# Tracked firefighting robot with a water and foam monitor

**Who needs it**
- Integrators who fit out one industrial fire brigade at a time, at tank farms, tunnels and warehouses. They change the radios and the monitor to suit the site.
- Crews must put water on a fire from a safe distance, with a view ahead and another all round.

**Firefighting**
- 40 L/s of water or premixed foam at 0.8 MPa at the nozzle; throw at least 50 m.
- Stand still on dry concrete at every aim, against a recoil of 1,600 N.
- Aim from level to at least 75° up, and at least 40° to each side.
- Water passages good for 12 bar.

**Driving**
- At least 1.4 m/s.
- Drag 40 m of charged DN80 hose on level concrete.
- Climb a 20° ramp with the hose uncoupled, carrying two 12 kg hose rolls.
- 48 V battery supply, 6.1 kW connected load, 20 minutes at full load.

**Size and mass**
- Width up to 1,000 mm.
- Length up to 1,400 mm with hose coupling, barrel raised.
- Height up to 1,400 mm over antennas.
- Up to 360 kg; lifted by crane.

**Environment**
- IP65, mud, and radiant heat while it is spraying.

**Must fit**
- Monitor: DN65 PN16 flange, 185 mm across, four M16 on 145 mm.
- Hose inlet: G3 male thread.
- Nozzle: 2.5 inch NH thread.

**Business**
- 60 a year.
- Unit cost up to US$25,000, with little money for tooling.
- We are a special-vehicle builder with sheet-metal, welding, machining, paint and assembly shops. Suppliers offer castings, forgings, extrusions, plastic and rubber mouldings, gears, springs, heat treatment, composites and electronics.

**Design reasoning**

Places are in mm. y points to the tail, with its zero near mid-length; z is height above ground.

**1. Recoil before drive power**

At 0.8 MPa the jet leaves at √(2 × 800,000 / 1,000) = 40 m/s, so 40 kg/s push back with 1,600 N. I design for 300 kg, or 2,943 N. A level jet then needs a friction of 1,600 / 2,943 = 0.54. At 30° it needs only 1,386 / 3,743 = 0.37, because the recoil also presses the robot down. A much lighter machine would slide, so I spend no money on lightness for its own sake.

**2. Water above the deck, batteries below**

- A feed pipe inside the hull would stay cooler. But under the monitor the batteries reach z = 269 and the rim's underside is at 306, which leaves 37 for an 80 pipe.
- The pipe therefore runs just above the deck, its axis at 366, and a leak runs off outside. It is 304 with a 3 wall: 1.2 × 74 / (2 × 3) = 15 MPa at 12 bar.
- The hull is a welded box of S235, 4 thick, with a 6 rim. Both decks are screwed down on EPDM gaskets.

**3. A monitor that folds forward and down**

- An elevation axis at the height of the waterway's crown, 655, would give a tipping moment of 1,600 × 0.655 = 1,048 N m.
- A return bend brings the axis 174 forward and down to 481, which cuts that to 770 N m. The robot stays down if its centre of mass lies at least 770 / 2,943 = 0.26 m ahead of the sprocket's ground point, which the weighing must show.
- The jet's line crosses both the pan and the elevation axis, so the recoil turns neither drive.
- Each swivel has one crossed roller bearing, 70 × 100 × 13. The pan bearing is worst off, near 60° elevation: 1,600 N × 0.201 m = 322 N m. With the radial load, and 4.4 kN of water thrust at 12 bar, that is an equivalent of about 10.4 kN, against 27.7 kN.
- A single-start worm turns a 50-tooth wheel. Its lead angle of 4.8° locks it at rest, so no brake is drawn; if it creeps in a test under the jet's shaking, the motors need one. Pan gets 2 × 50 × 0.4 = 40 N m, elevation 5 × 50 × 0.4 = 100 N m. The barrel, 9 kg at 0.3 m, and its water, 3 kg taken at the mouth, 0.68 m out, need at most about 47 N m (estimate, to be tested).
- Both swivels use the same case, spindle, worm and wheel. This doubles the batch and serves the cost aim.
- A baffle leaves a ring gap of 4.9 at the lip, about 1,070 mm², where 40 L/s at 40 m/s needs 1,000. A sleeve slides 20 to change jet to fog. The foam tube clamps on with two knobs.

**4. Motors in the hull, sprockets behind it**

- Track tension and ground contact want the sprocket low and far back, at y = 467 and z = 101. The hull ends at 455. A 120 square reducer on that axis would also reach down to 41, below the hull's inside floor at 59.
- Two motors set across, end to end, don't fit either: each is 240 long, and the hull is 462 wide inside. They lie lengthwise, with right-angle reducers.
- A spur pair of 31 and 32 teeth, module 3, steps down and back to the sprocket shaft in a closed grease case.
- Torque is 7.7 × 16.5 × 0.87 = 110 N m rated and 165 at peak. On a pitch radius of 84.5 the two tracks pull 2.6 kN rated and 3.9 kN at peak.
- The hose, at about 5.5 kg/m and a friction of 0.5, takes 1.1 kN. The ramp takes 324 × 9.81 × sin 20° = 1.1 kN plus rolling drag.
- The gear sits between a 6007 and a 6208, 88 apart. At peak the 3.66 kN tooth force puts 2.8 kN on the 6007.
- The spring brakes hold 15 × 16.5 / 0.0845 = 2.9 kN a track, so the tracks slide before the brakes slip.

**5. Tracks that stay tight over bumps**

- Bought endless rubber tracks, 160 wide, lie on the ground for about 790.
- Four trailing arms a side, each 141 long, give 41 of wheel travel. Fixed wheels would be cheaper, but would load one wheel on every kerb.
- Front wheel and idler share a sprung rocker. As the wheel rises, the idler swings out and takes up most of the slack. An eccentric in the rocker sets the tension.
- Each track frame stands on seven welded standoffs.

**6. Two packs, because one can't feed it**

- 6,100 W / 48 V = 127 A. One pack gives 90 A, so two work in parallel behind a 150 A fuse.
- They hold 2 × 30 × 48 = 2,880 Wh and come out through the front hatch.

**7. Seeing, cooling and carrying**

- The pan-tilt camera stands on a rear box, its tilt axis at 847, and looks over the monitor's handle at 745. A second camera looks through the nose.
- Six spray heads take 12 L/min from the feed pipe to cool the fenders.
- The fenders slide 15 onto headed studs and are locked by one screw. Each carries a tube rack for one hose roll.

**Making 60 a year**

- *Hull, decks, fenders, box, frame plates:* laser-cut and folded where needed, then welded or screwed. Press tools would never pay back. Every fold must be open to the brake.
- *Drive cases, gear cases, arms, rockers:* milled 6061-T6. Castings would need a pattern for each and still need most of the machining.
- *Waterway bends:* sand-cast A356 with an 8 wall. Their centre-line radii of 45 and 50 on a 78 outside are too tight for bent tube.
- *Shafts, spindles, posts, nozzle:* turned, with milled features where needed.
- *Drive gears:* 16MnCr5, hobbed and case-hardened.
- *Motor shells:* one ribbed extrusion, sawn and faced.
- *Tyres:* compression-moulded, bonded to turned hubs.
- *Bought:* motors, reducers, tracks, worm wheels, bearings, seals, dampers, batteries, drives, cameras, radios, valves, nozzle actuator and hose coupling.

**Cables and hoses**

- Main leads are 25 mm²; the thinner supply leads start at self-resetting fuses.
- One trunk leaves by a plug in the tail for the rear box. One cable runs on along the deck to the monitor, with a free bow at the riser for panning.
- Spray hoses are clipped along the fender walls, beside the tracks.

**Order of assembly**

1. Weld and paint the hull; fit nose camera, lamps and window.
2. Lower in motors and reducers; add drive cases, pinions, and lids with their shafts.
3. Bolt on the built-up track frames. Slide each track on with its sprocket, then add the outer wheels and set the tension.
4. Hang the fenders; fit power tray and batteries.
5. Bolt on the pipework, slide the rear deck under it, and add the rear box.
6. Build up the monitor from its flange; close the front deck.

For service, a fender comes off after one screw and one hose (to lift the left one straight up, take off the antenna bracket above it too), the nozzle by its swivel nut and its lead, and the front deck opens to the batteries. For another site, the monitor comes off by four bolts and its cable, and both radios through the rear box's door.

**Check against the brief**

- *40 L/s at 0.8 MPa:* the area is enough if the lip's discharge coefficient is at least 1,000 / 1,070 = 0.93. Flow to be tested; the stem's thread can open the gap. Water runs at 13 m/s in the 62 bore, so the inlet needs more pressure than the nozzle; the loss must be worked out and keep it within 12 bar.
- *Throw 50 m:* to be tested; I expect about 60.
- *Standing still:* to be tested. A level jet needs 0.54, and rather more when turned aside, as it then twists the robot; wet ground may not give it, and the robot could then slide back into the crew at the hose. The controller must therefore keep the barrel at 30° or higher, where the need falls to 0.37, until the crew confirms dry ground at the remote control; this lock isn't in the model yet. Before release, a pull test on wet concrete must show that 30° is enough there, or set a higher limit.
- *Aim:* met on dry ground, 0 to 85° and 45° to each side. Beyond that the whole robot must turn. On wet ground, aims below 30° stay barred. The brief asks for standing still on dry concrete only, but the buyer must agree to this limit.
- *12 bar:* to be tested on every welded waterway.
- *Speed:* met, 1.61 m/s at 3,000 rpm.
- *Hose drag and ramp:* pull is enough; grip to be tested.
- *48 V, 6.1 kW:* the packs' 180 A covers 127 A. Whether the 150 A fuse carries that for 20 minutes, hot and at the packs' lowest voltage, must be worked out; if not, fit a larger one, with leads to match.
- *20 minutes:* 28 by nameplate; to be tested, with the closed hull's temperature.
- *Width:* met, 900 with the barrel straight ahead. A level barrel turned by 45° reaches about 640 from the centre line.
- *Length:* met, 1,257 with the barrel at 85°. A level barrel reaches 388 ahead of the fenders.
- *Height:* met, 1,215 at the higher antenna.
- *Mass:* estimated at 300 kg; to be weighed. Four lifting eyes of 340 kg each are fitted; their load at the slings' slant is to be worked out, and the welded bosses proof-loaded.
- *Hose rolls:* one rack a side; to be tested. The rolls must lie behind the monitor, clear of a level barrel.
- *Views ahead and all round:* met, with two cameras. A raised barrel hides a strip of the upper one's view ahead.
- *IP65, mud and heat:* to be tested.
- *Flange, G3 and NH threads:* met, 185 with four M16 on 145, and threads 87.88 and 78 across.
- *US$25,000:* not costed yet, which must be done before release. Folded sheet, shared swivel pieces and few moulds or dies serve it.

Weak spots still open: the belly is only 55 above ground, so it will catch on a charged hose; it must be raised or guarded, unless the buyer can keep hoses out of its way. The sprocket is unsprung and touches the ground, so its shaft and 6208 need a sum for kerb blows. The monitor cable has little to spare at the right pan stop, and its bow is still to be tried there, and lengthened if it pulls.

design.py (build123d, millimetres) builds the pieces and their assembly, and ends with product, the parts list, where each made piece names the folder of its shop programs. Its other words: bodies: what moves as one, the first standing still; joins: how the copies of a body hold; joints: a tree, each at 0 in the pose drawn; stops: copies that meet at the end of a range; loops: pins that close a linkage; couples: gears, screws, belts and cables; springs: their two ends; cables: drawn only; order: each copy with the way it comes from, and how far; show: about six seconds of the product at work; yearly: how many are made in a year; spec: the ratings, loads, sizes and flows of such a product; drives: what moves each axis; tools: tool points with their payload. Part 1 of 5:

FILE: design.py
"""Tracked firefighting robot with a 40 L/s water and foam monitor. x is its left, y points to the tail, z up."""
import math
from collections import defaultdict
from contextlib import contextmanager

from build123d import *


PITCH = {3: 0.5, 4: 0.7, 5: 0.8, 6: 1, 8: 1.25, 10: 1.5, 12: 1.75, 16: 2}  # metric coarse
CLEAR = {3: 3.4, 4: 4.5, 5: 5.5, 6: 6.6, 8: 9, 10: 11, 12: 13.5, 16: 18}
SEALING_T = {4: 0.8, 5: 1}  # nylon sealing washers
BONDED_SEALS = {10: (16, 1.5), 12: (18, 1.5)}  # outside and thickness
SPONGE_T, SPACER_D = 3, {4: 7, 6: 10}  # sponge gaskets are squeezed down to the spacers round their screws
G_HALF, G_HALF_PITCH = 20.96, 1.814  # G1/2 pipe thread
G_THREE, G_THREE_PITCH = 87.88, 2.309  # G3 pipe thread
NH, NH_PITCH = 78, 3.387  # 2.5 inch NH hose thread
SIDES = (1, -1)
HANDS = list(zip(SIDES, ("left", "right")))

# Hull
HALF, HULL_T, RIM_T, DECK_T, GASKET_T = 235, 4, 6, 3, 2
INSIDE = HALF - HULL_T
BELLY, RIM_Z, CHIN_Y, BREAK_Y, TAIL_Y = 55, 312, -380, -195, 455
FLOOR, DECK_Z = BELLY + HULL_T, RIM_Z + GASKET_T + DECK_T
NOSE_LEAN, DECK_SLOPE, SLOPE_L = 28, 11, 299
NOSE = Pos(0, CHIN_Y, BELLY) * Rot(90 + NOSE_LEAN, 0, 0)  # on the nose plate, y up along it
SLOPE = Pos(0, BREAK_Y, RIM_Z) * Rot(DECK_SLOPE, 0, 0)  # on the rim's sloping part
TAIL = Pos(0, TAIL_Y, 0) * Rot(90, 180, 0)  # on the tail plate, y up
SCREW_X, SCREW_STEP = 215, 86
FRONT_DECK, FRONT_HATCH = (-297, -14), (320, -265, -42)
REAR_DECK, REAR_HATCH = (-5, 453), (400, 32, 427)
FRONT_SCREWS = [(SCREW_X - k * SCREW_STEP, y) for y in (-284, -26) for k in range(6)] + [(s * SCREW_X, y) for s in SIDES for y in (-215, -120)]
REAR_SCREWS = [(s * x, y) for s in SIDES for x, y in ((SCREW_X, 21), (SCREW_X, 135), (135, 21), (55, 21), (135, 437), (55, 437))]
BOX_SCREWS = [(s * SCREW_X, y) for s in SIDES for y in (265, 345, 425)]
FRONT_EYES, FRONT_EYE_TURN = [(s * 186, -178) for s in SIDES], 25  # each ring stands in the plane of its sling
REAR_EYES, REAR_EYE_TURN, EYE_TONGUE, GUSSET_STEP = [(s * 195, 200) for s in SIDES], -55, (172, 64), 54  # on tongues of the rim, behind the centre of mass
EYE_SEAT, EYE_SEAT_H = 28, GASKET_T + DECK_T + 0.5  # an eye's shoulder bears on its boss, which stands through gasket and deck
BREATHER, GRILLE = (-186, -248), (0, -190)
BREATHER_VENTS = [(BREATHER[0], BREATHER[1] + s * 14) for s in SIDES]
LAMPS, LAMP_BEZEL, LAMP_LENS, LAMP_BODY, LAMP_RIM, LAMP_PCD = [(s * 153, 153) for s in SIDES], 100, 62, 68, 76, 88
BEZEL_T, SQUEEZED = 9, 1.6  # a bezel seats on the nose plate, and squeezes its gasket to this
WINDOW_AT, WINDOW_BEZEL, WINDOW, GLASS, WINDOW_SCREWS = (0, 157), (152, 100), (106, 56), (122, 72), (136, 84)
CAMERA_SHELF_Z, CAMERA_Y = 165, -405  # driving camera
RAIL_X, RAIL_Y, RAIL_L, RAIL_W, RAIL_T = 145, -212, 270, 20, 10  # battery rails
BATTERY, BATTERY_FEET, BATTERY_STEP = (270, 130, 200), 90, 134  # each of two packs passes the front hatch
BATTERY_BASE, BATTERY_PAD, KEEPER_Y, KEEPER_T, STOP_L = (309, 110, 4), (100, 40, 6), (-244, -92), 3, 10
BATTERY_SCREW_Y = -(BATTERY_STEP + BATTERY_FEET) / 2  # from the rails' middle
MEMBER_Y = (-175, -5)  # cross members
TRAY, TRAY_Y, TRAY_Z, TRAY_T = (380, 330), 215, 230, 4
TRAY_SCREWS = [(s * 180, y) for s in SIDES for y in (-140, 60)]
TRAY_UNITS = {"Servo drive": ((95, 150, 45), [(115, -65), (-115, -65)]), "Contactor": ((56, 56, 58), [(0, -15)]),
              "Precharge resistor": ((18, 50, 16), [(48, 47)]), "Converter 24 V": ((74, 74, 32), [(-115, 90)]), "Converter 12 V": ((74, 74, 32), [(115, 90)]),
              "Terminal block": ((50, 70, 30), [(0, 105)]), "Minus bar": ((40, 50, 40), [(0, -110)])}  # size and places on the tray
SIGNAL, CORE, POWER, MAIN, TRUNK, PHASES, HOSE, PLUG_L, GROMMET = 4, 5, 7, 9, 10, 20, 6, 6, 12  # cable diameters, a plug's length and a grommet's hole
SOCKETS = {  # face, two distances on it, and cable
    "Servo drive": {"motor": ("front", -20, 28, PHASES), "encoder": ("front", 20, 36, CORE), "control": ("rear", 20, 28, SIGNAL),
                    **{f"{pole} {face}": (face, y, 30, MAIN) for pole, y in (("minus", -45), ("plus", 50)) for face in ("left", "right")}},
    "Minus bar": {"battery": ("front", 12, 18, MAIN), "left": ("left", 0, 30, MAIN), "right": ("right", 0, 30, MAIN), "return": ("top", -12, 10, CORE)},
    "Contactor": {"in": ("rear", 16, 46, MAIN), "left": ("left", 0, 30, MAIN), "right": ("right", 0, 30, MAIN), "coil": ("rear", -16, 9, CORE),
                  "live": ("rear", -16, 22, MAIN), "switched": ("rear", 16, 22, MAIN)},
    "Precharge resistor": {"lead": ("right", 0, 9, SIGNAL)},
    "Converter 24 V": {"in": ("left", 2, 18, CORE), "out": ("left", 18, 18, CORE)},
    "Converter 12 V": {"in": ("right", 2, 18, CORE), "out": ("right", 18, 18, CORE)},
    "Terminal block": {"contactor": ("front", -16, 9, CORE), "precharge": ("front", 16, 9, SIGNAL), "trunk": ("rear", 14, 22, TRUNK), "battery": ("top", 0, 0, SIGNAL),
                       "live": ("front", -16, 22, MAIN), "switched": ("front", 16, 22, MAIN), "return": ("top", -12, 20, CORE),
                       "left drive": ("top", 12, -20, SIGNAL), "right drive": ("top", -12, -20, SIGNAL),
                       **{f"{volts} {way}": (face, y, 18, CORE) for volts, face in (("24 V", "right"), ("12 V", "left")) for way, y in (("in", -13), ("out", 3))},
                       **{name: ("rear", x, 11, SIGNAL) for name, x in (("left lamp", 18), ("camera", 10), ("sounder", -10), ("right lamp", -18))}},
    "Command radio": {"data": ("top", -15, 0, SIGNAL), "aerial": ("top", 15, 27, SIGNAL)},
}
TAIL_FITTINGS, PANEL_SCREWS = {"Isolator": (-36, 182), "Fuse": (36, 182), "Charge socket": (30, 125), "Trunk socket": (0, 236)}, 56  # on the tail plate
TOW_X, TOW_Z, BOSS_HOLE = 150, 160, 16

# Track units; places are (y, z), offsets count outward from the track's middle
TRACK_X, TRACK_W, TRACK_T, TREAD_H, CORD, LINKS = 340, 160, 12, 9, 4.5, 40  # the cords lie on the pitch line, buried in the rubber
TREAD_FOOT, TREAD_TOP, TREAD_KINK = (28, 158), (16, 134), 7  # a cross bar's width and length; its middle is set forward
LUG_W, LUG_H, LUG_BASE, LUG_TOP, POCKET_DEPTH = 72, 13, 24, 14, 18
RUN = TRACK_T + TREAD_H  # the wheels run at this height
BIG_R, SMALL_R, HUB_R, SPROCKET_R, SPROCKET_TEETH = 65, 40, 34, 80, 9
SPROCKET, FRONT_WHEEL, IDLER, TOP_ROLLER = (467, RUN + SPROCKET_R), (-325, RUN + BIG_R), (-420, 205), (65, 319)
ROAD_WHEELS = [(y, RUN + SMALL_R) for y in (-135, -25, 112, 222)]
WHEEL_IN, WHEEL_W, WHEEL_DISH, WHEEL_BORE, SPOKES = 38, 30, 6, 14, 8
AXLE_SEAT = WHEEL_IN + WHEEL_W - WHEEL_DISH
GAP, PLATE_T = 32, 8  # between the frame plates
PLATE_OUT = GAP / 2 + PLATE_T
STANDOFFS = [(-325, 222), (-117, 238), (8, 235), (243, 210), (-250, 192), (-20, 158), (228, 156)]  # two rows take the side load of steering
STANDOFF_L, PILOT_HOLE, STANDOFF_PILOT, SPACER_PILOT = TRACK_X - PLATE_OUT - HALF, 18, 4, 3  # both locate in the inner plate's holes
AXLE_BOSS_R, AXLE_BOSS_W, BEARING_OUT = 22.5, 72, 31  # the lugs pass a boss 4.5 clear; it holds a bearing at each end
ARM, ARM_EYE, ARM_TOP, ARM_T, LUG_T, ARM_RANGE = (100, -100), (66, -36), (60, 94), 25, 8, (-3, 18)  # axle and damper eyes from the pivot
ARM_L, ARM_WAY, ARM_BEAM = math.hypot(*ARM), math.degrees(math.atan2(ARM[1], ARM[0])), 22
ARM_RELIEF_AT, ARM_RELIEF_R, ARM_RELIEF = 58, 50, 5  # hollow under the beam: from the pivot, radius and depth
PIVOTS = [(y - ARM[0], z - ARM[1]) for y, z in ROAD_WHEELS]
DAMPER_TOPS = [(y + ARM_TOP[0], z + ARM_TOP[1]) for y, z in PIVOTS]
DAMPER_L, SPRING_SEAT, SPRING_D, SPRING_WIRE = math.dist(ARM_EYE, ARM_TOP), 19, 30, 5
SPRING_L, PRELOAD = DAMPER_L - 2 * SPRING_SEAT, 10
WHEEL_BEARING, WHEEL_GROOVE = (15, 35, 15.9), (37, 1.6)  # 3202, and the groove of its DIN 472 circlip
BEARING_IN = BEARING_OUT - WHEEL_BEARING[2]
JOURNAL_GRIP, HUB_PLAY = 0.01, 0.07  # inner rings sit on k5 journals; clamped and keyed hubs slide on
CARRIER_HOLES, CARRIER_L, CARRIER_WAY = (45, 80), 95, 215  # the top roller's carrier
ROCKER, ROCKER_EYE, ROCKER_STRUT, ROCKER_BEAM, ROCKER_HUB_R = (-386, 165), (54, -29), 60, 28, 21  # it carries front wheel and idler; damper eye from its pivot, and the strut's way
ARM_BUSH, ROCKER_BUSH = (12, 18, 12), (20, 26, 15)
ECCENTRIC_D, ECCENTRIC_HEAD, THROW, THROW_WAY = 58, 70, 7, 72  # turned in the rocker, it takes up 12 of track either way
CLAMP_R, CLAMP_WAY, CLAMP_AT, CLAMP_EAR, SLIT = 38, 20, 46, 16, 2  # the slit ring that holds it

# Final drives: z counts outward from the hull's side
GEAR_MODULE, PINION_TEETH, GEAR_TEETH, GEAR_FACE, GEAR_BACKLASH, GEAR_RISE = 3, 31, 32, 25, 0.15, 22.5
GEAR_CENTRES = GEAR_MODULE * (PINION_TEETH + GEAR_TEETH) / 2
PINION = (SPROCKET[0] - GEAR_CENTRES * math.cos(math.radians(GEAR_RISE)), SPROCKET[1] + GEAR_CENTRES * math.sin(math.radians(GEAR_RISE)))
GEAR_BORE, GEAR_HUB, GEAR_L, GEAR_GAP, GEAR_KEY, HUB_KEY, KEY_SEAT, KEYWAY = 35, 56, 55, 2, (10, 8, 50), (12, 8, 45), 5, 3.3  # keys to DIN 6885
GEAR_BEARING, SHAFT_BEARING, SHAFT_GROOVE, SHAFT_SEAL = (35, 62, 14), (40, 80, 18), (83.5, 2.65), (50, 72, 8)  # 6007 and 6208
DRIVE_FLOOR, DRIVE_FLANGE, DRIVE_WALL, DRIVE_ROOM, DRIVE_SPIGOT, SCREW_SEAT = 19, 12, 12, (53, 60), 8, 7
GEAR_Z = DRIVE_FLOOR + GEAR_GAP
DRIVE_H, DRIVE_LID_T, SNOUT_D, SNOUT_END, SHAFT_BEARING_Z = GEAR_Z + GEAR_FACE + GEAR_GAP, 8, 98, 121, 91  # the 6208 lies under the track's middle
FLANGE_SCREWS, FLOOR_SCREW, OIL_PLUGS, DOWEL = [(428, 204), (320, 197), (320, 78)], (434, 73), [(509, 101), (485, 63)], (6, 20)  # level and drain plugs lie behind the tail
DOWEL_SLOT = (DOWEL[0] + 1, DOWEL[0] + 0.04)  # in the lid, along the line of the two dowels
DRIVE_RING, WASHER_ROOM = (126, 2.7, 1.5), (50, 4.5)  # the case's O-ring groove, and a recess in the lid for the pinion's washer
PAD_Y, PAD_TOP, PAD_T = 302, 220, 10  # inside the hull's side
POCKET_W, DRUM_FLANGE, DRUM_BORE, DRUM_PCD, HUB_WEB, HUB_D, HUB_DISH, HUB_Z = 2 * WHEEL_IN, (149, 6), 104, 128, 10, 64, 144, (122, 170)
DRUM_Z = TRACK_X + WHEEL_IN - HALF
REDUCER_PILOT, REDUCER_PCD, REDUCER_RATIO, MOTOR_IN, MOTOR_FACE, MOTOR_PCD = 80, 100, 16, 105, 90, 145

# Fenders and racks
SKIN, SKIRT_X, TOP_W = 2, 450, 196
FENDER_X = HALF + TOP_W / 2
FENDER = [(507, 233), (68, 412), (-505, 306), (-539, 278), (-555, 238)]  # the round nose is folded in two
CHAMFER = SKIRT_X - HALF - TOP_W - SKIN / math.sqrt(2)
SKIRT_HEM = [(-397, 71, 25), (432, 85, 25)]
ROSE_AT, ROSE_D, ROSE_SPOKES = (-387, 209), 102, 10
FENDER_STUDS, STUD_D, BAYONET = [(-400, 250), (-120, 280), (50, 280), (220, 280), (390, 242)], 10, 15  # a fender drops onto these and slides back
FENDER_LOCK = (475, 222)  # one screw from behind the tail keeps it there
SKIRT_POSTS, SKIRT_POST_L, POST_NECK, HANGER = STANDOFFS[4:], 70, 18, (64, 20, 140)  # the skirt stands on the track frame
SLOT_Y, SLOT = (-390, -280, -170, -60, 150, 255, 360), (136, 54)
SPRINKLERS = [(-43, -455), (-43, 5), (42, 425)]  # from the fender's middle, and y
HOSE_DEPTH, CLIP_Y, CLIP_AXIS, CLIP_SCREW, CLIP_FOOT = 13, (-400, -265, -130, 100, 220, 340), 6.1, 11.5, (0.8, 2.4)  # the hoses are clipped to the fender's wall, beside the track
RACK_HALF, RACK_H, RACK_D, RACK_WALL, RACK_R, RACK_ENDS, RACK_JOINT = 82, 35, 16, 1.5, 32, (-528, 473), 102
RUNG_Y, RUNG_D, RUNG_DIP, RUNG_ANGLE, RUNG_R = (-396, -256, -116, 55, 192, 342), 12, 21, 35, 18
POST_Y = (-455, 20, 394)

# Pipework
MONITOR_Y, PIPE_Z, PIPE_D, PIPE_WALL, PIPE_END = -90, 366, 80, 3, 600
FOOT, FOOT_T, FOOT_BOLTS = (240, 130), 10, (200, 90)
RISER_D, RISER_BORE, RISER_SEAT, RISER_FLOOR, FLANGE_Z, RISER_FLANGE_T, WELD_BEVEL = 110, 65, 36, 14, 408, 16, 4
FLANGE_D, FLANGE_T, FLANGE_PCD = 185, 14, 145  # DN65 PN16, four M16
BASE_Z = FLANGE_Z + RISER_FLANGE_T + GASKET_T
PIPE_L = PIPE_END - MONITOR_Y - RISER_SEAT
SPRAY_Y, DRAIN_Y, PORT_D = 405, 520, 18
STAY_BOLTS = [(s * 50, 280) for s in SIDES]

# Rear box and camera
BOX_HALF, BOX_Y, BOX_TOP, BOX_FOOT, WALL_T = 178, (245, 447), 601, 230, 3
SHELF_Z, PANEL_Y, PANEL_T = 425, 299, 4
DOOR, DOOR_Z, DOOR_HOLE, DOOR_SCREWS = (336, 164), 513, (296, 124), (158, 144)
DOOR_PARTS = {"Stop button": (-95, 22), "Charge meter": (0, 40), "Tail lamp": (95, 22)}  # x and thread
TRUNK_AT, VALVE_GLAND, TRUNK_PORT_Z = (-90, 375), (50, 375), 350  # glands in the shelf, and a grommet in the back wall
MONITOR_GLAND, BOX_PORTS = (85, 355), [(85, 338), (150, 362), (-150, 362)]  # in the shelf, in the front wall
PROBE_AT, BEACON_AT, RADIO_SCREWS = (285, 558), (412, 515), [(387, 448), (387, 539)]
MAST_AT, MAST_OUT, MAST_LEAN, ROOF_MAST = (425, 362), 87, 3.5, (-150, 385)
CONTROLLER, CONTROLLER_AT, CONTROLLER_HOLES = (140, 90), (-45, 515), (130, 80)
CONTROLLER_PLUGS = {"trunk": (36, -30), "valve": (-5, -30), "monitor": (-40, -30), "radio": (57, -2), "video": (-58, -2), "dome": (45, 32), "tail lamp": (24, 32), "meter": (6, 32),
                    "stop": (-14, 32), "beacon": (-33, 32), "probe": (-51, 32)}
RADIO, RADIO_AT = (60, 80, 28), (95, 513)
DOME_AT, DOME_SCREWS, DOME_PAN = (0, 346), 160, 50
DOME_BASE, DOME_NECK, DOME_BALL, DOME_D = 196, 94, 244, 208  # foot, heights of the pan seam and tilt axis, ball

# Monitor: both swivels have their z along the spindle and their x along the worm
PAN, ELEVATION, PAN_RANGE, ELEVATION_RANGE = -20, 55, 45, (0, 85)
WATERWAY, ELBOW_D, BEND_R, OUTLET_R = 62, 78, 50, 45
PAN_Z, CROWN_Z, REACH, LIMB_ANGLE = 562, 655, 174, 45
LIMB_L = REACH / math.cos(math.radians(LIMB_ANGLE))
ELEVATION_Z = CROWN_Z - REACH * math.tan(math.radians(LIMB_ANGLE))
CASE_R, CASE_LOW, CASE_TOP, CASE_END, CASE_BACK, CASE_PAD, CAVITY, CASE_TURN = 66, -22, 30, 60, 85, 67, 108, 6
SPINDLE_FOOT, SPINDLE_FLANGE, SPINDLE_PCD, SOCKET_D = -48, 110, 98, 76
SWIVEL_BEARING, ROLLER_CIRCLE, BEARING_Z, LEDGE, WORM_BEARING = (70, 100, 13), 84.2, 14, (92, 5), (17, 35, 10)  # crossed rollers, and 6003
NUT_Z, NUT_H, NUT_PITCH, NUT_SLOT = BEARING_Z + SWIVEL_BEARING[2], 9, 1.5, (6, 2.5)  # ring nut M70
BEARING_NIP = 0.2  # a gear case ends so far short of its elbow's flange, so that the screws clamp the bearing's split ring
CASE_FACE = CASE_TOP - BEARING_NIP
RECESS_D, RECESS_TOP, NOSE_BORE, NOSE_TOP, SEAL_Z, SEAL_GROOVE, WEEP_D = 82, 8, 68, 18, 13, (72.6, 4), 4  # in an elbow, from its flange's face
MODULE, WORM_TEETH, WORM_D, WORM_Y, WORM_L, WHEEL_FACE, BACKLASH = 2, 50, 24, 62.2, 40, 14, 0.25
WHEEL_SEAT, WHEEL_BOSS, WHEEL_PLAY, END_FLOAT = 74, 86, 0.05, 0.1  # worm wheel and limit cam slide on
LEAD_ANGLE = math.degrees(math.asin(MODULE / WORM_D))
LEAD = math.pi * MODULE / math.cos(math.radians(LEAD_ANGLE))
COVER_SCREWS, ELBOW_SCREWS, END_SCREWS, PAD_SCREWS = (102, 60), (66, 98), 36, [(-12, 20), (8, 20)]
MOUNT_D, MOUNT_T, MOTOR_FLANGE_T, GEAR_MOTOR_D, DRIVE_PIN_AT, SHELL_SEAL, SHELL_TURN = 64, 16, 5, 42, 69.5, 11, 22.5
SHELL_D, SHELL_L, SHELL_RIBS, SHELL_GLAND = 72, 116, 8, 96
SHELL_SCREWS = (90, 270)
SHELL_LEAD_IN = (2, 20)  # length and angle of the cone that takes the O-ring, to ISO 3601-2
CAM_R, CAM_ROOT, CAM_Z, CAM_T, SENSOR_GAP = 52, 43, -19, 8, 0.8  # limit cam
SENSOR_ANGLES, STOP_ANGLE, STOP_SWING, STOP_PIN = (180, 200), 297.5, 47, (10, 20)  # from the middle of a range, a sensor trips at 45, the pin stops at 47
ELEVATION_MIDDLE = sum(ELEVATION_RANGE) / 2
OUTLET_FACE, OUTLET_END = 58, 46
ELEVATION_X = SPINDLE_FOOT - OUTLET_FACE
CROWN_L, ELBOW_H = CASE_TOP - ELEVATION_X, CROWN_Z - PAN_Z - CASE_TOP
HANDLE_X, HANDLE_T, FINGER_STEP = -100, 18, 22
GAUGE_X, GAUGE_TOP, GAUGE_D = -8, 116, 46  # plugged gauge port on the riser elbow
CONTROL_BOX, CONTROL_AT, CONTROL_SCREWS, LID_SCREWS, BRACKET_T = (218, 110, 60), (37, 672), (110, 60), (202, 94), 6
LID_T, LID_NOTCH = 5, 2.5
CONTROL_GLANDS, PAN_GLAND, LINK_X, GLAND_Z = {"elevation": 24, "supply": 0, "nozzle": -24}, 70, -35, 42
DRIVER_BOARD, DRIVER_HOLES, BOSS_H = (160, 86), (150, 76), 14
DRIVER_PLUGS = {**{name: (-62, y) for name, y in CONTROL_GLANDS.items()}, "pan": (PAN_GLAND, -12), "sensors": (LINK_X, -34)}
POSITION_BOX, POSITION_AT, POSITION_SCREWS = (96, 72, 60), (-28, 567), 36
NOZZLE_AT, NOZZLE_D, BARREL_D, SLEEVE_AT, STROKE = 57, 96, 84, 136, 20  # places along the jet, from the elevation axis
SPIDER_AT, BAND_AT, BAND_L, POST_AT, ROD_OUT, ACTUATOR_TURN, FOG_TEETH = 103, 178, 30, 190, 74, -5, 16
TAIL_AT, TAIL_FLANGE, TAIL_THREAD, NOZZLE_BORE, BODY_AT = 82, (73.8, 4), (68, 1.5), 60, 92  # the swivel nut turns on a flanged tail piece
POST_D, POST_SEAT, POST_THREAD = 18, 55, (10, 1)  # the actuator's post stands on a spot face
SPIDER_D, SPIDER_T, LIP_AT, LIP_D, BAFFLE_D = 66.2, 12, 215, 72, 68
COLLAR_AT, COLLAR_TURN, KNOB_AT, KNOBS, AIR_AT, AIR_SLOT = 211, 80, 233, (-40, 140), 271, (66, 18)
CONE_SCREW_AT, TUBE_SCREW_AT, TUBE_T = 300, 432, 2
FOAM_CONE, FOAM_TUBE = [(140, 286), (140, 308), (120, 416), (120, 452)], [(107, 457), (97, 679)]  # outside diameter and place


# ---------------------------------------------------------------- sketches and features

CUT = Mode.SUBTRACT
UP = (Align.CENTER, Align.CENTER, Align.MIN)


def polar(r, angle, about=(0, 0)):
    return about[0] + r * math.cos(math.radians(angle)), about[1] + r * math.sin(math.radians(angle))


def rotated(point, angle, about=(0, 0)):
    """The point as seen from another, turned by an angle."""
    return tuple((Vector(point) - Vector(about)).rotate(Axis.Z, angle))[:2]


def circle_of(d, count, start=45, about=(0, 0)):
    return [polar(d / 2, start + 360 * k / count, about) for k in range(count)]


def corners(w, h, about=(0, 0)):
    return [(about[0] + a * w / 2, about[1] + b * h / 2) for a in SIDES for b in SIDES]


def frame(origin, z_dir, x_dir=None):
    return Plane(origin=origin, z_dir=z_dir, x_dir=x_dir).location


def radial(r, angle, z):
    """A place on a round piece's side, with z pointing out."""
    return frame((*polar(r, angle), z), (*polar(1, angle), 0), (0, 0, 1))


def on(base, points, z=0):
    return [base * Pos(x, y, z) for x, y in points]


def at(points, z=0):
    return on(Pos(), points, z)


def outline(*points, plane=Plane.XY):
    """A closed sketch through corners (x, y); a third number rounds the corner, or chamfers it if negative."""
    if sum(a[0] * b[1] - b[0] * a[1] for a, b in zip(points, points[1:] + points[:1])) < 0:
        points = points[::-1]
    with BuildSketch(plane) as sketch:
        Polygon(*[p[:2] for p in points], align=None)
        for x, y, size in (p for p in points if len(p) == 3):
            (fillet if size > 0 else chamfer)(sketch.vertices().sort_by_distance((x, y, 0))[0], abs(size))
    return sketch.sketch


def turned(*points):
    """Half the section of a round piece, through corners (diameter, z)."""
    return outline(*[(p[0] / 2, *p[1:]) for p in points], plane=Plane.XZ)


def beside(points, by):
    """The line that runs at a distance to the left of a line of corners."""
    normals = [(Vector(b) - Vector(a)).normalized().rotate(Axis.Z, 90) for a, b in zip(points, points[1:])]
    shifts = [(a + b) / (1 + a.dot(b)) for a, b in zip(normals[:1] + normals, normals + normals[-1:])]
    return [(x + by * s.X, y + by * s.Y) for (x, y), s in zip(points, shifts)]


def folded(points, thick, radius, plane):
    """The section of a folded sheet that lies to the left of the line."""
    left = [(Vector(b) - Vector(a)).cross(Vector(c) - Vector(b)).Z > 0 for a, b, c in zip(points, points[1:], points[2:])]
    other = beside(points, thick)
    near = [(*p, radius + thick * turn) for p, turn in zip(points[1:-1], left)]
    far = [(*p, radius + thick * (not turn)) for p, turn in zip(other[1:-1], left)]
    return outline(points[0], *near, points[-1], other[-1], *far[::-1], other[0], plane=plane)


def panel(w, h, r=0, about=(0, 0), plane=Plane.XY):
    with BuildSketch(plane) as sketch:
        with Locations(about):
            RectangleRounded(w, h, r) if r else Rectangle(w, h)
    return sketch.sketch


def span(w, y0, y1, r, plane=Plane.XY):
    return panel(w, y1 - y0, r, (0, (y0 + y1) / 2), plane)


def level(z):
    return Plane.XY.offset(z)


def rod(d, z0, z1, places=(Pos(),), mode=Mode.ADD):
    with Locations(*[p * Pos(0, 0, z0) for p in places]):
        Cylinder(d / 2, z1 - z0, align=UP, mode=mode)


def block(w, h, z0, z1, places=(Pos(),), mode=Mode.ADD):
    with Locations(*[p * Pos(0, 0, z0) for p in places]):
        Box(w, h, z1 - z0, align=UP, mode=mode)


def drill(d, depth, places):
    rod(d, -depth, 0, places, CUT)


def tap(d, depth, places, fine=None):
    """Blind tapped holes; the tap drill goes three pitches deeper."""
    pitch = fine or PITCH[d]
    core, end = d - pitch, depth + 3 * pitch
    with BuildPart(mode=Mode.PRIVATE) as hole:
        revolve(turned((0, 0), (d, 0), (d, -depth), (core, -depth), (core, -end), (0, -end - 0.18 * core)))
    with Locations(*places):
        add(hole.part, mode=CUT)


def hexagon(flats, z):
    with BuildSketch(level(z)) as sketch:
        RegularPolygon(flats / 2, 6, major_radius=False)
    return sketch.sketch


def slots(length, width, places):
    with BuildSketch(*[Plane(p) for p in places]) as sketch:
        SlotOverall(length, width)
    return sketch.sketch


def between_spokes(inner, outer, count, spoke, corner, plane=Plane.XY):
    with BuildSketch(plane) as sketch:
        Circle(outer)
        Circle(inner, mode=CUT)
        with PolarLocations(outer / 2, count, 90):
            Rectangle(outer + 2, spoke, mode=CUT)
        fillet(sketch.vertices(), corner)
    return sketch.sketch


def bent(points, radius, d, bore=0):
    """Rod, tube or waterway along a line of corners."""
    with BuildPart(mode=Mode.PRIVATE) as part:
        with BuildLine() as path:
            FilletPolyline(*points, radius=radius)
        with BuildSketch(Plane(origin=points[0], z_dir=Vector(points[1]) - Vector(points[0]))):
            Circle(d / 2)
            if bore:
                Circle(bore / 2, mode=CUT)
        sweep(path=path.wire())
    return part.part


def belt_round(wheels, out):
    """Arcs (centre, radius, from, to) of a belt that runs anticlockwise round wheels (centre, radius), so far outside them."""
    normals = []
    for (a, ra), (b, rb) in zip(wheels, wheels[1:] + wheels[:1]):
        normals.append(math.degrees(math.atan2(b[1] - a[1], b[0] - a[0]) - math.acos((ra - rb) / math.dist(a, b))))
    return [(c, r + out, n0, n0 + (n1 - n0) % 360) for (c, r), n0, n1 in zip(wheels, normals[-1:] + normals, normals)]


def belt_face(wheels, out):
    arcs = belt_round(wheels, out)
    with BuildSketch() as sketch:
        with BuildLine():
            for (c, r, a, b), (c2, r2, a2, _) in zip(arcs, arcs[1:] + arcs[:1]):
                CenterArc(c, r, a, b - a)
                Line(polar(r, b, c), polar(r2, a2, c2))
        make_face()
    return sketch.sketch


def belt_places(wheels, out, count, phase=0):
    """Even steps along the belt from where it meets the first wheel; x points outward."""
    arcs, runs, places = belt_round(wheels, out), [], []
    for (c, r, a, b), (c2, r2, a2, _) in zip(arcs, arcs[1:] + arcs[:1]):
        runs += [(r * math.radians(b - a), c, r, a, b - a), (math.dist(polar(r, b, c), polar(r2, a2, c2)), c, r, b, 0)]
    for k in range(count):
        s = (k + phase) * sum(run[0] for run in runs) / count
        for length, c, r, a, wrap in runs:
            if s <= length:
                places.append(Pos(*c) * Rot(0, 0, a + wrap * s / length) * Pos(r, 0 if wrap else s))
                break
            s -= length
    return places


def on_fender(x, y, up=0):
    """A place on the fender's top, with z square to it."""
    (y1, z1), (y0, z0) = FENDER[:2] if y > FENDER[1][0] else FENDER[1:3]
    slope = math.atan2(z1 - z0, y1 - y0)
    return Pos(x, y, z0 + (y - y0) * math.tan(slope)) * Rot(math.degrees(slope), 0, 0) * Pos(0, 0, up)


def feet(size, about=(0, 0)):
    """The two screws of a boxed electrical unit."""
    return [(about[0], about[1] + s * (size[1] / 2 + 6)) for s in SIDES]


def board_holes(size, about=(0, 0)):
    return [(about[0] + k * size[0] / 2, about[1] + s * size[1] / 2) for k in (-1, 0, 1) for s in SIDES]


def pair(spacing, about=(0, 0)):
    return [(about[0] + s * spacing / 2, about[1]) for s in SIDES]


# ---------------------------------------------------------------- hull

def nose_length():
    """The nose plate ends where its inner edge meets the rim."""
    inner, rim = NOSE * Pos(0, 0, -HULL_T), Plane(SLOPE * Pos(0, 0, -RIM_T))
    return (rim.origin - inner.position).dot(rim.z_dir) / Plane(inner).y_dir.dot(rim.z_dir)


HULL_LINE = [polar(nose_length(), 90 + NOSE_LEAN, (CHIN_Y, BELLY)), (CHIN_Y, BELLY), (TAIL_Y, BELLY), (TAIL_Y, RIM_Z - RIM_T)]
RIM_LINE = [(TAIL_Y, RIM_Z), (BREAK_Y, RIM_Z), polar(-SLOPE_L, DECK_SLOPE, (BREAK_Y, RIM_Z))]
LAMP_SCREWS = [p for lamp in LAMPS for p in circle_of(LAMP_PCD, 3, 90, lamp)]
TAIL_SCREWS = [p for place in TAIL_FITTINGS.values() for p in pair(PANEL_SCREWS, place)]
REDUCER_SCREWS = circle_of(REDUCER_PCD, 4, about=PINION)


def make_hull_tub():
    with BuildPart() as tub:
        extrude(folded(HULL_LINE, HULL_T, 5, Plane.YZ), INSIDE, both=True)
        drill(LAMP_BODY + 1, HULL_T, on(NOSE, LAMPS))
        extrude(panel(*WINDOW, 5, WINDOW_AT, Plane(NOSE)), -HULL_T, mode=CUT)
        drill(4, HULL_T, on(NOSE, LAMP_SCREWS + corners(*WINDOW_SCREWS, WINDOW_AT)))
        drill(41, HULL_T, on(TAIL, TAIL_FITTINGS.values()))
        drill(4, HULL_T, on(TAIL, TAIL_SCREWS))
        drill(BOSS_HOLE, HULL_T, on(TAIL, STAY_BOLTS))
    return tub.part


def make_hull_side():
    under = beside(RIM_LINE, RIM_T)
    with BuildPart() as side:
        extrude(outline(HULL_LINE[0], (*HULL_LINE[1], 9), (*HULL_LINE[2], 9), under[0], (*under[1], 8), beside(HULL_LINE, HULL_T)[0]), HULL_T)
        drill(REDUCER_PILOT + 1, HULL_T, at([PINION], HULL_T))
        drill(CLEAR[10], HULL_T, at(REDUCER_SCREWS + FLANGE_SCREWS + [FLOOR_SCREW], HULL_T))
        drill(CLEAR[12], HULL_T, at(STANDOFFS, HULL_T))
        drill(CLEAR[6], HULL_T, at(FENDER_STUDS, HULL_T))
    return side.part


def pad_blank(bore):
    rear = TAIL_Y - HULL_T
    with BuildPart() as blank:
        extrude(outline(*[(*rotated(p, 0, PINION), 6) for p in ((PAD_Y, FLOOR), (rear, FLOOR), (rear, PAD_TOP), (PAD_Y, PAD_TOP))]), PAD_T)
        rod(bore, 0, PAD_T, mode=CUT)
    return blank.part


def make_drive_pad():  # its bore centres the reducer from inside and the drive case from outside
    with BuildPart() as pad:
        add(pad_blank(REDUCER_PILOT))
        drill(CLEAR[10], PAD_T, at(circle_of(REDUCER_PCD, 4), PAD_T))
        drill(10, PAD_T, at([rotated(p, 0, PINION) for p in FLANGE_SCREWS + [FLOOR_SCREW]], PAD_T))
    return pad.part


def eye_tongues(room=0):
    tip, width = EYE_TONGUE
    return [panel(2 * (HALF - tip + room), width + 2 * room, 8, (math.copysign(HALF, x), y)) for x, y in REAR_EYES]


def rear_hatch(z):
    tongues = eye_tongues()
    with BuildSketch(level(z)) as hatch:
        add(span(*REAR_HATCH, 8))
        add(tongues, mode=CUT)
    return hatch.sketch


def make_hull_rim():
    with BuildPart() as rim:
        extrude(folded(RIM_LINE, RIM_T, 8, Plane.YZ), HALF, both=True)
        extrude(span(*FRONT_HATCH, 20, Plane(SLOPE)), -RIM_T, mode=CUT)
        extrude(rear_hatch(RIM_Z), -RIM_T, mode=CUT)
        drill(6, RIM_T, on(SLOPE, FRONT_SCREWS + [BREATHER]) + at(REAR_SCREWS + BOX_SCREWS, RIM_Z))
        drill(EYE_SEAT + 0.4, RIM_T, on(SLOPE, FRONT_EYES) + at(REAR_EYES, RIM_Z))
        drill(7, RIM_T, on(SLOPE, BREATHER_VENTS))
        drill(CLEAR[12], RIM_T, at(corners(*FOOT_BOLTS, (0, MONITOR_Y)), RIM_Z))
    return rim.part


def make_cross_member():
    with BuildPart() as member:
        extrude(panel(40, 20, 4, plane=Plane.YZ), INSIDE, both=True)
        extrude(panel(36, 16, 2, plane=Plane.YZ), INSIDE, both=True, mode=CUT)
        rod(5, -10, -8, mode=CUT)  # vent for welding
    return member.part


def make_monitor_seat():
    with BuildPart() as seat:
        extrude(panel(FOOT[0], FOOT[1] - 14, 6), 12)
        drill(12, 12, at(corners(*FOOT_BOLTS), 12))
    return seat.part


def make_battery_rail():
    with BuildPart() as rail:
        extrude(panel(RAIL_W, RAIL_L, 3), RAIL_T)
        drill(8, RAIL_T, [Pos(0, BATTERY_SCREW_Y, RAIL_T)])
    return rail.part


def make_battery_keeper():
    """It stands beside a rail, and the packs' base plates slide under its lip."""
    under = RAIL_T + BATTERY_BASE[2] + 0.5
    with BuildPart() as keeper:
        extrude(folded([(-19, under), (0, under), (0, 0)], KEEPER_T, KEEPER_T, Plane.XZ), (KEEPER_Y[1] - KEEPER_Y[0]) / 2, both=True)
    return keeper.part


def make_battery_stop():
    with BuildPart() as stop:
        extrude(panel(RAIL_W - 4, STOP_L, 1), RIM_T)
    return stop.part


def make_wall_boss():
    """A blind thread in a thin wall, welded all round from inside."""
    with BuildPart() as boss:
        revolve(turned((0, 0), (BOSS_HOLE - 0.4, 0, -0.5), (BOSS_HOLE - 0.4, -HULL_T), (22, -HULL_T), (22, -20, -1), (0, -20)))
        tap(8, 12, [Pos()])
    return boss.part


def make_eye_boss():
    """Its shoulder lies under the rim, and is welded all round."""
    under = -EYE_SEAT_H - RIM_T
    with BuildPart() as boss:
        revolve(turned((0, 0), (EYE_SEAT, 0, -0.5), (EYE_SEAT, under), (34, under), (34, -36, -1), (0, -36)))
        tap(12, 24, [Pos()])
    return boss.part


def make_eye_gusset():  # two carry each tongue of the rim
    reach = INSIDE - EYE_TONGUE[0] - 8
    with BuildPart() as gusset:
        extrude(outline((0, 0, -6), (0, -60), (8, -60), (reach, -8), (reach, 0)), HULL_T / 2, both=True)
    return gusset.part


def make_fender_stud():
    spigot, neck = CLEAR[6] - 0.4, SKIN + 0.6
    with BuildPart() as stud:
        revolve(turned((0, -8), (spigot, -8, -0.5), (spigot, 0), (STUD_D, 0), (STUD_D, neck), (20, neck, -1.5), (20, neck + 4, -0.5), (0, neck + 4)))
    return stud.part


def make_fender_lug():
    root = TAIL_Y - FENDER_LOCK[0]
    with BuildPart() as lug:
        extrude(outline((root, -14), (10, -10, 6), (10, 10, 6), (root, 14)), HULL_T)
        drill(CLEAR[6] + 0.4, HULL_T, [Pos(0, 0, HULL_T)])
    return lug.part


def make_tray_tab():
    reach = INSIDE - TRAY_SCREWS[0][0]
    with BuildPart() as tab:
        extrude(outline((-10, -15, 6), (reach, -15), (reach, 15), (-10, 15, 6)), RIM_T)
        drill(6, RIM_T, [Pos(0, 0, RIM_T)])
    return tab.part


def make_towing_eye():
    with BuildPart() as eye:
        extrude(outline((0, -35), (60, -25, 22), (60, 25, 22), (0, 35)), 5, both=True)
        drill(26, 10, [Pos(33, 0, 5)])
    return eye.part


def make_camera_shelf():
    root = CHIN_Y - (CAMERA_SHELF_Z - BELLY) * math.tan(math.radians(NOSE_LEAN)) + HULL_T / math.cos(math.radians(NOSE_LEAN)) - CAMERA_Y
    with BuildPart() as shelf:
        extrude(folded([(22, 0), (root, 0), polar(-35, 90 + NOSE_LEAN, (root, 0))], HULL_T, HULL_T, Plane.YZ), 36, both=True)
        drill(4, HULL_T, at(pair(52, (0, 8))))
    return shelf.part


def front_cover(thick):
    with BuildPart(mode=Mode.PRIVATE) as cover:
        extrude(span(2 * HALF - 4, *FRONT_DECK, 5), thick)
        drill(CLEAR[6], thick, at(FRONT_SCREWS + [BREATHER] + BREATHER_VENTS, thick))
        drill(EYE_SEAT + 1, thick, at(FRONT_EYES, thick))
    return cover.part


def make_front_deck():
    with BuildPart() as deck:
        add(front_cover(DECK_T))
        extrude(between_spokes(19, 31, 8, 7, 2, Plane(Pos(*GRILLE))), DECK_T, mode=CUT)
    return deck.part


def make_front_gasket():
    with BuildPart() as gasket:
        add(front_cover(GASKET_T))
        extrude(span(*FRONT_HATCH, 20), GASKET_T, mode=CUT)
    return gasket.part


def rear_cover(thick):
    with BuildPart(mode=Mode.PRIVATE) as cover:
        extrude(span(2 * HALF - 4, *REAR_DECK, 5), thick)
        drill(CLEAR[6], thick, at(REAR_SCREWS + BOX_SCREWS, thick))
        drill(EYE_SEAT + 1, thick, at(REAR_EYES, thick))
    return cover.part


def make_rear_deck():
    with BuildPart() as deck:
        add(rear_cover(DECK_T))
    return deck.part


def make_rear_gasket():
    with BuildPart() as gasket:
        add(rear_cover(GASKET_T))
        extrude(rear_hatch(0), GASKET_T, mode=CUT)
    return gasket.part


def make_breather_cap():
    with BuildPart() as cap:
        revolve(turned((CLEAR[6], 0), (16, 0, -0.5), (16, 3), (48, 3, -0.5), (48, 12, 3), (CLEAR[6], 12)))
    return cap.part


def countersink(d, depth, places):
    with Locations(*places):
        CounterSinkHole(CLEAR[d] / 2, 1.12 * d, depth, 90)


def make_lamp_bezel():
    with BuildPart() as bezel:
        revolve(turned((LAMP_RIM + 0.4, 0, -0.3), (LAMP_BEZEL, 0), (LAMP_BEZEL, BEZEL_T, -1), (LAMP_LENS + 12, BEZEL_T), (LAMP_LENS, SQUEEZED + 4), (LAMP_LENS, SQUEEZED + 3),
                       (LAMP_RIM + 0.4, SQUEEZED + 3)))
        countersink(4, BEZEL_T, at(circle_of(LAMP_PCD, 3, 90), BEZEL_T))
    return bezel.part


def make_lamp_gasket():
    with BuildPart() as gasket:
        rod(LAMP_RIM, 0, GASKET_T)
        rod(LAMP_BODY + 0.4, 0, GASKET_T, mode=CUT)
    return gasket.part


def make_window_bezel():
    with BuildPart() as bezel:
        extrude(panel(*WINDOW_BEZEL, 3), BEZEL_T)
        extrude(panel(*WINDOW, 5), BEZEL_T, mode=CUT)
        extrude(panel(GLASS[0] + 1, GLASS[1] + 1, 5), SQUEEZED + 4, mode=CUT)
        countersink(4, BEZEL_T, at(corners(*WINDOW_SCREWS), BEZEL_T))
    return bezel.part


def make_window_gasket():
    with BuildPart() as gasket:
        extrude(panel(*GLASS, 5), GASKET_T)
        extrude(panel(*WINDOW, 5), GASKET_T, mode=CUT)
    return gasket.part


def make_power_tray():
    with BuildPart() as tray:
        extrude(panel(*TRAY, 8), TRAY_T)
        for notch in eye_tongues(3):  # it passes the rim's tongues
            extrude(Pos(0, -TRAY_Y) * notch, TRAY_T, mode=CUT)
        drill(CLEAR[6], TRAY_T, at(TRAY_SCREWS, TRAY_T))
        drill(4, TRAY_T, at([p for size, places in TRAY_UNITS.values() for place in places for p in feet(size, place)], TRAY_T))
    return tray.part


# ---------------------------------------------------------------- track units

TRACK_WHEELS = [(SPROCKET, SPROCKET_R), (TOP_ROLLER, SMALL_R), (IDLER, BIG_R), (FRONT_WHEEL, BIG_R)]
ROCKER_TOP, ECCENTRIC = polar(DAMPER_L, ROCKER_STRUT, (ROCKER[0] + ROCKER_EYE[0], ROCKER[1] + ROCKER_EYE[1])), polar(THROW, THROW_WAY, IDLER)
FRAME_SCREWS = PIVOTS + DAMPER_TOPS + [ROCKER_TOP] + [polar(r, CARRIER_WAY, TOP_ROLLER) for r in CARRIER_HOLES]


def frame_plate(screw_hole, pivot_hole, bolt_hole):
    with BuildPart() as plate:
        extrude(outline((-412, 162, 15), (-372, 138, 20), (254, 138, 15), (268, 228, 20), (195, 278, 30), (70, 284, 20), (24, 314, 12), (-280, 268, 20), (-346, 240, 15)), PLATE_T)
        drill(bolt_hole, PLATE_T, at(STANDOFFS, PLATE_T))
        drill(pivot_hole, PLATE_T, at([ROCKER], PLATE_T))
        drill(screw_hole, PLATE_T, at(FRAME_SCREWS, PLATE_T))
    return plate.part


def make_inner_plate():
    return frame_plate(8, 10, PILOT_HOLE)


def make_outer_plate():
    return frame_plate(CLEAR[8], CLEAR[10], CLEAR[12])


def sleeve(d, bore, length):
    with BuildPart() as part:
        revolve(turned((bore, 0), (d, 0, -0.4), (d, length, -0.4), (bore, length)))
    return part.part


def make_standoff():
    # The seven of a side are welded in a jig that holds their pilots and shoulders to the reducer's hole
    pilot, end = PILOT_HOLE - 0.5, STANDOFF_L + STANDOFF_PILOT
    with BuildPart() as standoff:
        revolve(turned((0, -3), (CLEAR[12] - 0.4, -3, -0.5), (CLEAR[12] - 0.4, 0), (30, 0, -1), (30, STANDOFF_L, -1), (pilot, STANDOFF_L), (pilot, end, -1), (0, end)))
        tap(12, 30, [Pos(0, 0, end)])
    return standoff.part


def make_frame_spacer():
    pilot = PILOT_HOLE - 0.3
    with BuildPart() as spacer:
        revolve(turned((CLEAR[12], -SPACER_PILOT), (pilot, -SPACER_PILOT, -0.5), (pilot, 0), (28, 0, -0.4), (28, GAP, -0.4), (CLEAR[12], GAP)))
    return spacer.part


def make_pivot_sleeve():
    return sleeve(11.95, 8.4, GAP)


def make_rocker_sleeve():
    return sleeve(ROCKER_BUSH[0] - 0.06, 10.5, GAP)


def bearing_seats(point):
    """One bore for both bearings of an axle, with a circlip groove outside each."""
    d, (groove, width), end = WHEEL_BEARING[1], WHEEL_GROOVE, AXLE_BOSS_W / 2
    half = [(d, BEARING_OUT), (groove, BEARING_OUT), (groove, BEARING_OUT + width), (d, BEARING_OUT + width), (d, end - 0.5), (d + 1, end), (0, end)]
    revolve(Pos(*point) * turned(*half, *[(a, -z) for a, z in half[::-1]]), Axis((*point, 0), (0, 0, 1)), mode=CUT)


def reamed_eye(d, point=(0, 0)):
    """A bore through an arm or rocker, with a lead-in at each end."""
    end = ARM_T / 2
    revolve(Pos(*point) * turned((0, -end), (d + 1, -end), (d, 0.5 - end), (d, end - 0.5), (d + 1, end), (0, end)), Axis((*point, 0), (0, 0, 1)), mode=CUT)


def damper_lug(place, foot):
    """It stands on a beam's edge, which lies so far below the eye."""
    extrude(outline((-22, -foot - 2), (22, -foot - 2), (22, -foot), (9, -foot, 7), (9, 9, 8.9), (-9, 9, 8.9), (-9, -foot, 7), (-22, -foot), plane=Plane(place)), LUG_T / 2, both=True)
    drill(8, LUG_T, [place * Pos(0, 0, LUG_T / 2)])

def make_suspension_arm():
    eye, axle = rotated(ARM_EYE, -ARM_WAY), (ARM_L, 0)
    with BuildPart() as arm:
        with BuildSketch() as beam:
            Rectangle(ARM_L, ARM_BEAM, align=(Align.MIN, Align.CENTER))
            Circle(15)
            with Locations(axle):
                Circle(AXLE_BOSS_R)
            fillet([v for v in beam.vertices() if abs(abs(v.Y) - ARM_BEAM / 2) < 0.01], 12)
            with Locations((ARM_RELIEF_AT, ARM_RELIEF - ARM_BEAM / 2 - ARM_RELIEF_R)):
                Circle(ARM_RELIEF_R, mode=CUT)  # the axle boss of the arm ahead swings into this hollow at full bump
        extrude(amount=ARM_T / 2, both=True)
        rod(2 * AXLE_BOSS_R, -AXLE_BOSS_W / 2, AXLE_BOSS_W / 2, at([axle]))
        damper_lug(Pos(*eye), eye[1] - ARM_BEAM / 2)
        reamed_eye(ARM_BUSH[1])
        bearing_seats(axle)
    return arm.part


# The rocker's x runs along the slit of its clamp.
ROCKER_AXLE, ROCKER_RING = (rotated(p, -CLAMP_WAY, ROCKER) for p in (FRONT_WHEEL, ECCENTRIC))
CLAMP_SCREW = frame((ROCKER_RING[0] + CLAMP_AT, ROCKER_RING[1] + CLAMP_EAR, 0), (0, 1, 0))


def rocker_blank():
    way, eye = math.degrees(math.atan2(ROCKER_AXLE[1], ROCKER_AXLE[0])), rotated(ROCKER_EYE, -CLAMP_WAY)
    neck = belt_face([((0, 0), ROCKER_HUB_R), (ROCKER_RING, CLAMP_R)], 0)
    with BuildPart(mode=Mode.PRIVATE) as blank:
        with BuildSketch():
            add(neck)
            Rectangle(math.hypot(*ROCKER_AXLE), ROCKER_BEAM, rotation=way, align=(Align.MIN, Align.CENTER))
            with Locations(ROCKER_AXLE):
                Circle(AXLE_BOSS_R)
            with Locations(ROCKER_RING):
                RectangleRounded(CLAMP_AT + 10, 2 * CLAMP_EAR, 2, align=(Align.MIN, Align.CENTER))
            offset(amount=7)
            offset(amount=-7)
        extrude(amount=ARM_T / 2, both=True)
        rod(2 * AXLE_BOSS_R, -AXLE_BOSS_W / 2, AXLE_BOSS_W / 2, at([ROCKER_AXLE]))
        damper_lug(Pos(*eye) * Rot(0, 0, way), rotated(eye, -way)[1] - ROCKER_BEAM / 2)
        reamed_eye(ROCKER_BUSH[1])
        reamed_eye(ECCENTRIC_D, ROCKER_RING)
        bearing_seats(ROCKER_AXLE)
    return blank.part


def make_rocker():
    """As the front wheel rises the idler swings out and takes up most of the slack, so that the strut also keeps the track taut."""
    with BuildPart() as rocker:
        add(rocker_blank())
        rod(17, 0, CLAMP_R, [CLAMP_SCREW], CUT)  # spot face
        drill(8, 2 * CLAMP_EAR + 5, [CLAMP_SCREW])
        drill(CLEAR[8], CLAMP_EAR, [CLAMP_SCREW])
        block(CLAMP_AT, SLIT, -ARM_T, ARM_T, [Pos(ROCKER_RING[0] + CLAMP_AT, ROCKER_RING[1])], CUT)
    return rocker.part


def eccentric_blank():
    seat, end = ECCENTRIC_D - HUB_PLAY, AXLE_BOSS_W / 2
    with BuildPart(mode=Mode.PRIVATE) as blank:
        revolve(turned((0, -end), (seat, -end, -1), (seat, ARM_T / 2), (ECCENTRIC_HEAD, ARM_T / 2, -0.5), (ECCENTRIC_HEAD, end, -0.5), (0, end)))
    return blank.part


def make_eccentric():
    with BuildPart() as eccentric:
        add(eccentric_blank())
        bearing_seats((THROW, 0))
        drill(6, 6, [radial(ECCENTRIC_HEAD / 2, 30 + 60 * k, BEARING_OUT - 1) for k in range(6)])  # for a pin spanner to DIN 1810 B
    return eccentric.part


def make_wheel_carrier():
    with BuildPart() as carrier:
        with BuildSketch() as shape:
            Circle(AXLE_BOSS_R)
            Rectangle(CARRIER_L, 30, align=(Align.MIN, Align.CENTER))
            fillet(shape.vertices().filter_by_position(Axis.X, 10, 22), 10)
            fillet(shape.vertices().group_by(Axis.X)[-1], 4)
        extrude(amount=GAP / 2, both=True)
        rod(2 * AXLE_BOSS_R, -AXLE_BOSS_W / 2, AXLE_BOSS_W / 2)
        bearing_seats((0, 0))
        drill(CLEAR[8], GAP, [Pos(x, 0, GAP / 2) for x in CARRIER_HOLES])
    return carrier.part


def make_wheel_axle():
    d, hub, seat = WHEEL_BEARING[0], WHEEL_BORE - HUB_PLAY, AXLE_SEAT
    half = [(20, BEARING_IN), (d + JOURNAL_GRIP, BEARING_IN, 0.4), (d + JOURNAL_GRIP, BEARING_OUT), (d - 0.1, BEARING_OUT + 1), (d - 0.1, WHEEL_IN - 2), (hub, WHEEL_IN - 0.5),
            (hub, seat - 4, -0.5), (9.4, seat - 4), (9.4, seat), (12, seat), (12, seat + 14, -1.2), (0, seat + 14)]
    with BuildPart() as axle:
        revolve(turned(*half, *[(p[0], -p[1], *p[2:]) for p in half[::-1]]))
    return axle.part


def make_axle_spacer():
    return sleeve(20, 15.2, WHEEL_IN - BEARING_OUT)


def wheel_section(r, dish):
    bore, floor = WHEEL_BORE, WHEEL_W - WHEEL_DISH
    return turned((bore, 0, -0.5), (2 * r, 0, -1), (2 * r, WHEEL_W, -1), (dish, WHEEL_W, -1), (dish, floor), (bore, floor))


def make_spoked_wheel():
    with BuildPart() as wheel:
        revolve(wheel_section(BIG_R, 34))
        extrude(between_spokes(25, BIG_R - 7, SPOKES, 6, 5.5), WHEEL_W, mode=CUT)
    return wheel.part


def make_wheel_hub():
    with BuildPart() as hub:
        revolve(wheel_section(HUB_R, 58))
    return hub.part


def make_tyre():
    with BuildPart() as tyre:
        revolve(turned((2 * HUB_R, 0), (2 * SMALL_R, 0, 2), (2 * SMALL_R, WHEEL_W, 2), (2 * HUB_R, WHEEL_W)))
    return tyre.part


# Final drives: x runs from the sprocket's shaft to the reducer's.
PINION_SHAFT = (GEAR_CENTRES, 0)
GEAR_ROOM = list(zip([(0, 0), PINION_SHAFT], DRIVE_ROOM))
LID_ARCS = belt_round(GEAR_ROOM, DRIVE_WALL / 2)
DRIVE_LID_SCREWS = [polar(r, a + (b - a) * k / 3, c) for c, r, a, b in LID_ARCS for k in range(4)]
DRIVE_LID_SCREWS += [polar((sum(DRIVE_ROOM) + DRIVE_WALL) / 2, a, (GEAR_CENTRES / 2, 0)) for a in LID_ARCS[0][2:]]
DRIVE_DOWELS = [polar(r, (a + b) / 2, c) for c, r, a, b in LID_ARCS]
SHAFT_DOWEL, PINION_DOWEL = DRIVE_DOWELS
DRUM_SCREWS = circle_of(DRUM_PCD, SPROCKET_TEETH, 180 / SPROCKET_TEETH)
SHAFT_KEYS = {GEAR_KEY: GEAR_Z + GEAR_L / 2, HUB_KEY: sum(HUB_Z) / 2 - 1}


def in_drive(points, side=1):
    """Places of the side view, as a drive case has them."""
    return [(x, side * y) for x, y in (rotated(p, GEAR_RISE - 180, SPROCKET) for p in points)]


def keyway(key, bore, z0, z1):
    block(bore / 2 + KEYWAY, key[0], z0, z1, [Pos(bore / 4 + KEYWAY / 2, 0)], CUT)


def drive_case(side):
    """Half filled with fluid grease. Its O-ring lies outside the reducer's screws, and each screw in the floor has a bonded seal."""
    (_, seat, width), floor_screws = GEAR_BEARING, at(in_drive(REDUCER_SCREWS + [FLOOR_SCREW], side), DRIVE_FLOOR)
    ears, dowel, (ring, wide, deep) = [(p, 14) for p in in_drive(FLANGE_SCREWS, side)], DOWEL[1] - DRIVE_LID_T, DRIVE_RING
    with BuildPart() as case:
        extrude(belt_face([((0, 0), DRIVE_ROOM[0] + DRIVE_WALL), *ears[::side]], 0), DRIVE_FLANGE)
        extrude(belt_face(GEAR_ROOM, DRIVE_WALL), DRIVE_H)
        extrude(Pos(0, 0, DRIVE_FLOOR) * belt_face(GEAR_ROOM, 0), DRIVE_H, mode=CUT)
        rod(REDUCER_PILOT - HUB_PLAY, -DRIVE_SPIGOT, 0, at([PINION_SHAFT]))
        chamfer(case.edges().group_by(Axis.Z)[0], 0.5)
        revolve(Pos(*PINION_SHAFT) * panel(wide, deep, 0, (ring / 2, deep / 2), Plane.XZ), Axis((*PINION_SHAFT, 0), (0, 0, 1)), mode=CUT)
        rod(GEAR_HUB + 6, -DRIVE_SPIGOT, DRIVE_FLOOR, at([PINION_SHAFT]), CUT)
        revolve(turned((0, DRIVE_FLOOR), (seat + 2, DRIVE_FLOOR), (seat, DRIVE_FLOOR - 1), (seat, DRIVE_FLOOR - width - 0.5), (0, DRIVE_FLOOR - width - 0.5)), mode=CUT)  # the bearing floats
        drill(CLEAR[10], DRIVE_FLOOR, floor_screws)
        drill(17, DRIVE_FLOOR - SCREW_SEAT, floor_screws)
        drill(CLEAR[10], DRIVE_FLANGE, at(in_drive(FLANGE_SCREWS, side), DRIVE_FLANGE))
        drill(12, DRIVE_FLOOR, at(in_drive(OIL_PLUGS, side), DRIVE_FLOOR))  # M12 x 1.5
        tap(6, 14, at(DRIVE_LID_SCREWS, DRIVE_H))
        drill(DOWEL[0], dowel, at(DRIVE_DOWELS, DRIVE_H))
        drill(DOWEL[0] - 0.3, dowel + 0.6, at(DRIVE_DOWELS, DRIVE_H))
    return case.part


def make_left_drive_case():
    return drive_case(1)


def make_right_drive_case():
    return drive_case(-1)


def make_drive_lid():  # its snout reaches into the sprocket
    (_, seat, width), (groove, wide), (_, seal, deep) = SHAFT_BEARING, SHAFT_GROOVE, SHAFT_SEAL
    top, low, high = DRIVE_H + DRIVE_LID_T, SHAFT_BEARING_Z, SHAFT_BEARING_Z + width
    with BuildPart() as lid:
        extrude(Pos(0, 0, DRIVE_H) * belt_face(GEAR_ROOM, DRIVE_WALL), DRIVE_LID_T)
        rod(SNOUT_D, top, SNOUT_END)
        revolve(turned((0, DRIVE_H), (seat + 2, DRIVE_H), (seat, DRIVE_H + 1), (seat, low - wide), (groove, low - wide), (groove, low), (seat, low), (seat, high), (seal - 4, high),
                       (seal - 4, SNOUT_END - deep), (seal, SNOUT_END - deep), (seal, SNOUT_END - 1), (seal + 2, SNOUT_END), (0, SNOUT_END)), mode=CUT)
        rod(WASHER_ROOM[0], DRIVE_H, DRIVE_H + WASHER_ROOM[1], at([PINION_SHAFT]), CUT)
        drill(CLEAR[6], DRIVE_LID_T, at(DRIVE_LID_SCREWS, top))
        drill(DOWEL[0], DRIVE_LID_T, at([SHAFT_DOWEL], top))  # this dowel locates the bearing
        extrude(slots(*DOWEL_SLOT, at([PINION_DOWEL], DRIVE_H)), DRIVE_LID_T, mode=CUT)  # this one only keeps the lid from turning
    return lid.part


def gear_blank(teeth, boss=0, bore=GEAR_BORE):
    """The teeth start on z = 0, and the hub stands above them; a boss below bears on a bearing's inner ring."""
    tip, lead = GEAR_MODULE * (teeth + 2), (bore - GEAR_BORE) / 2 - 1
    foot = [(bore, -boss, lead), (43, -boss), (43, 0, 1)] if boss else [(bore, 0, lead)]
    with BuildPart(mode=Mode.PRIVATE) as blank:
        revolve(turned(*foot, (tip, 0, -1.5), (tip, GEAR_FACE, -1.5), (GEAR_HUB, GEAR_FACE, 2), (GEAR_HUB, GEAR_L, -1), (bore, GEAR_L, lead)))
    return blank.part
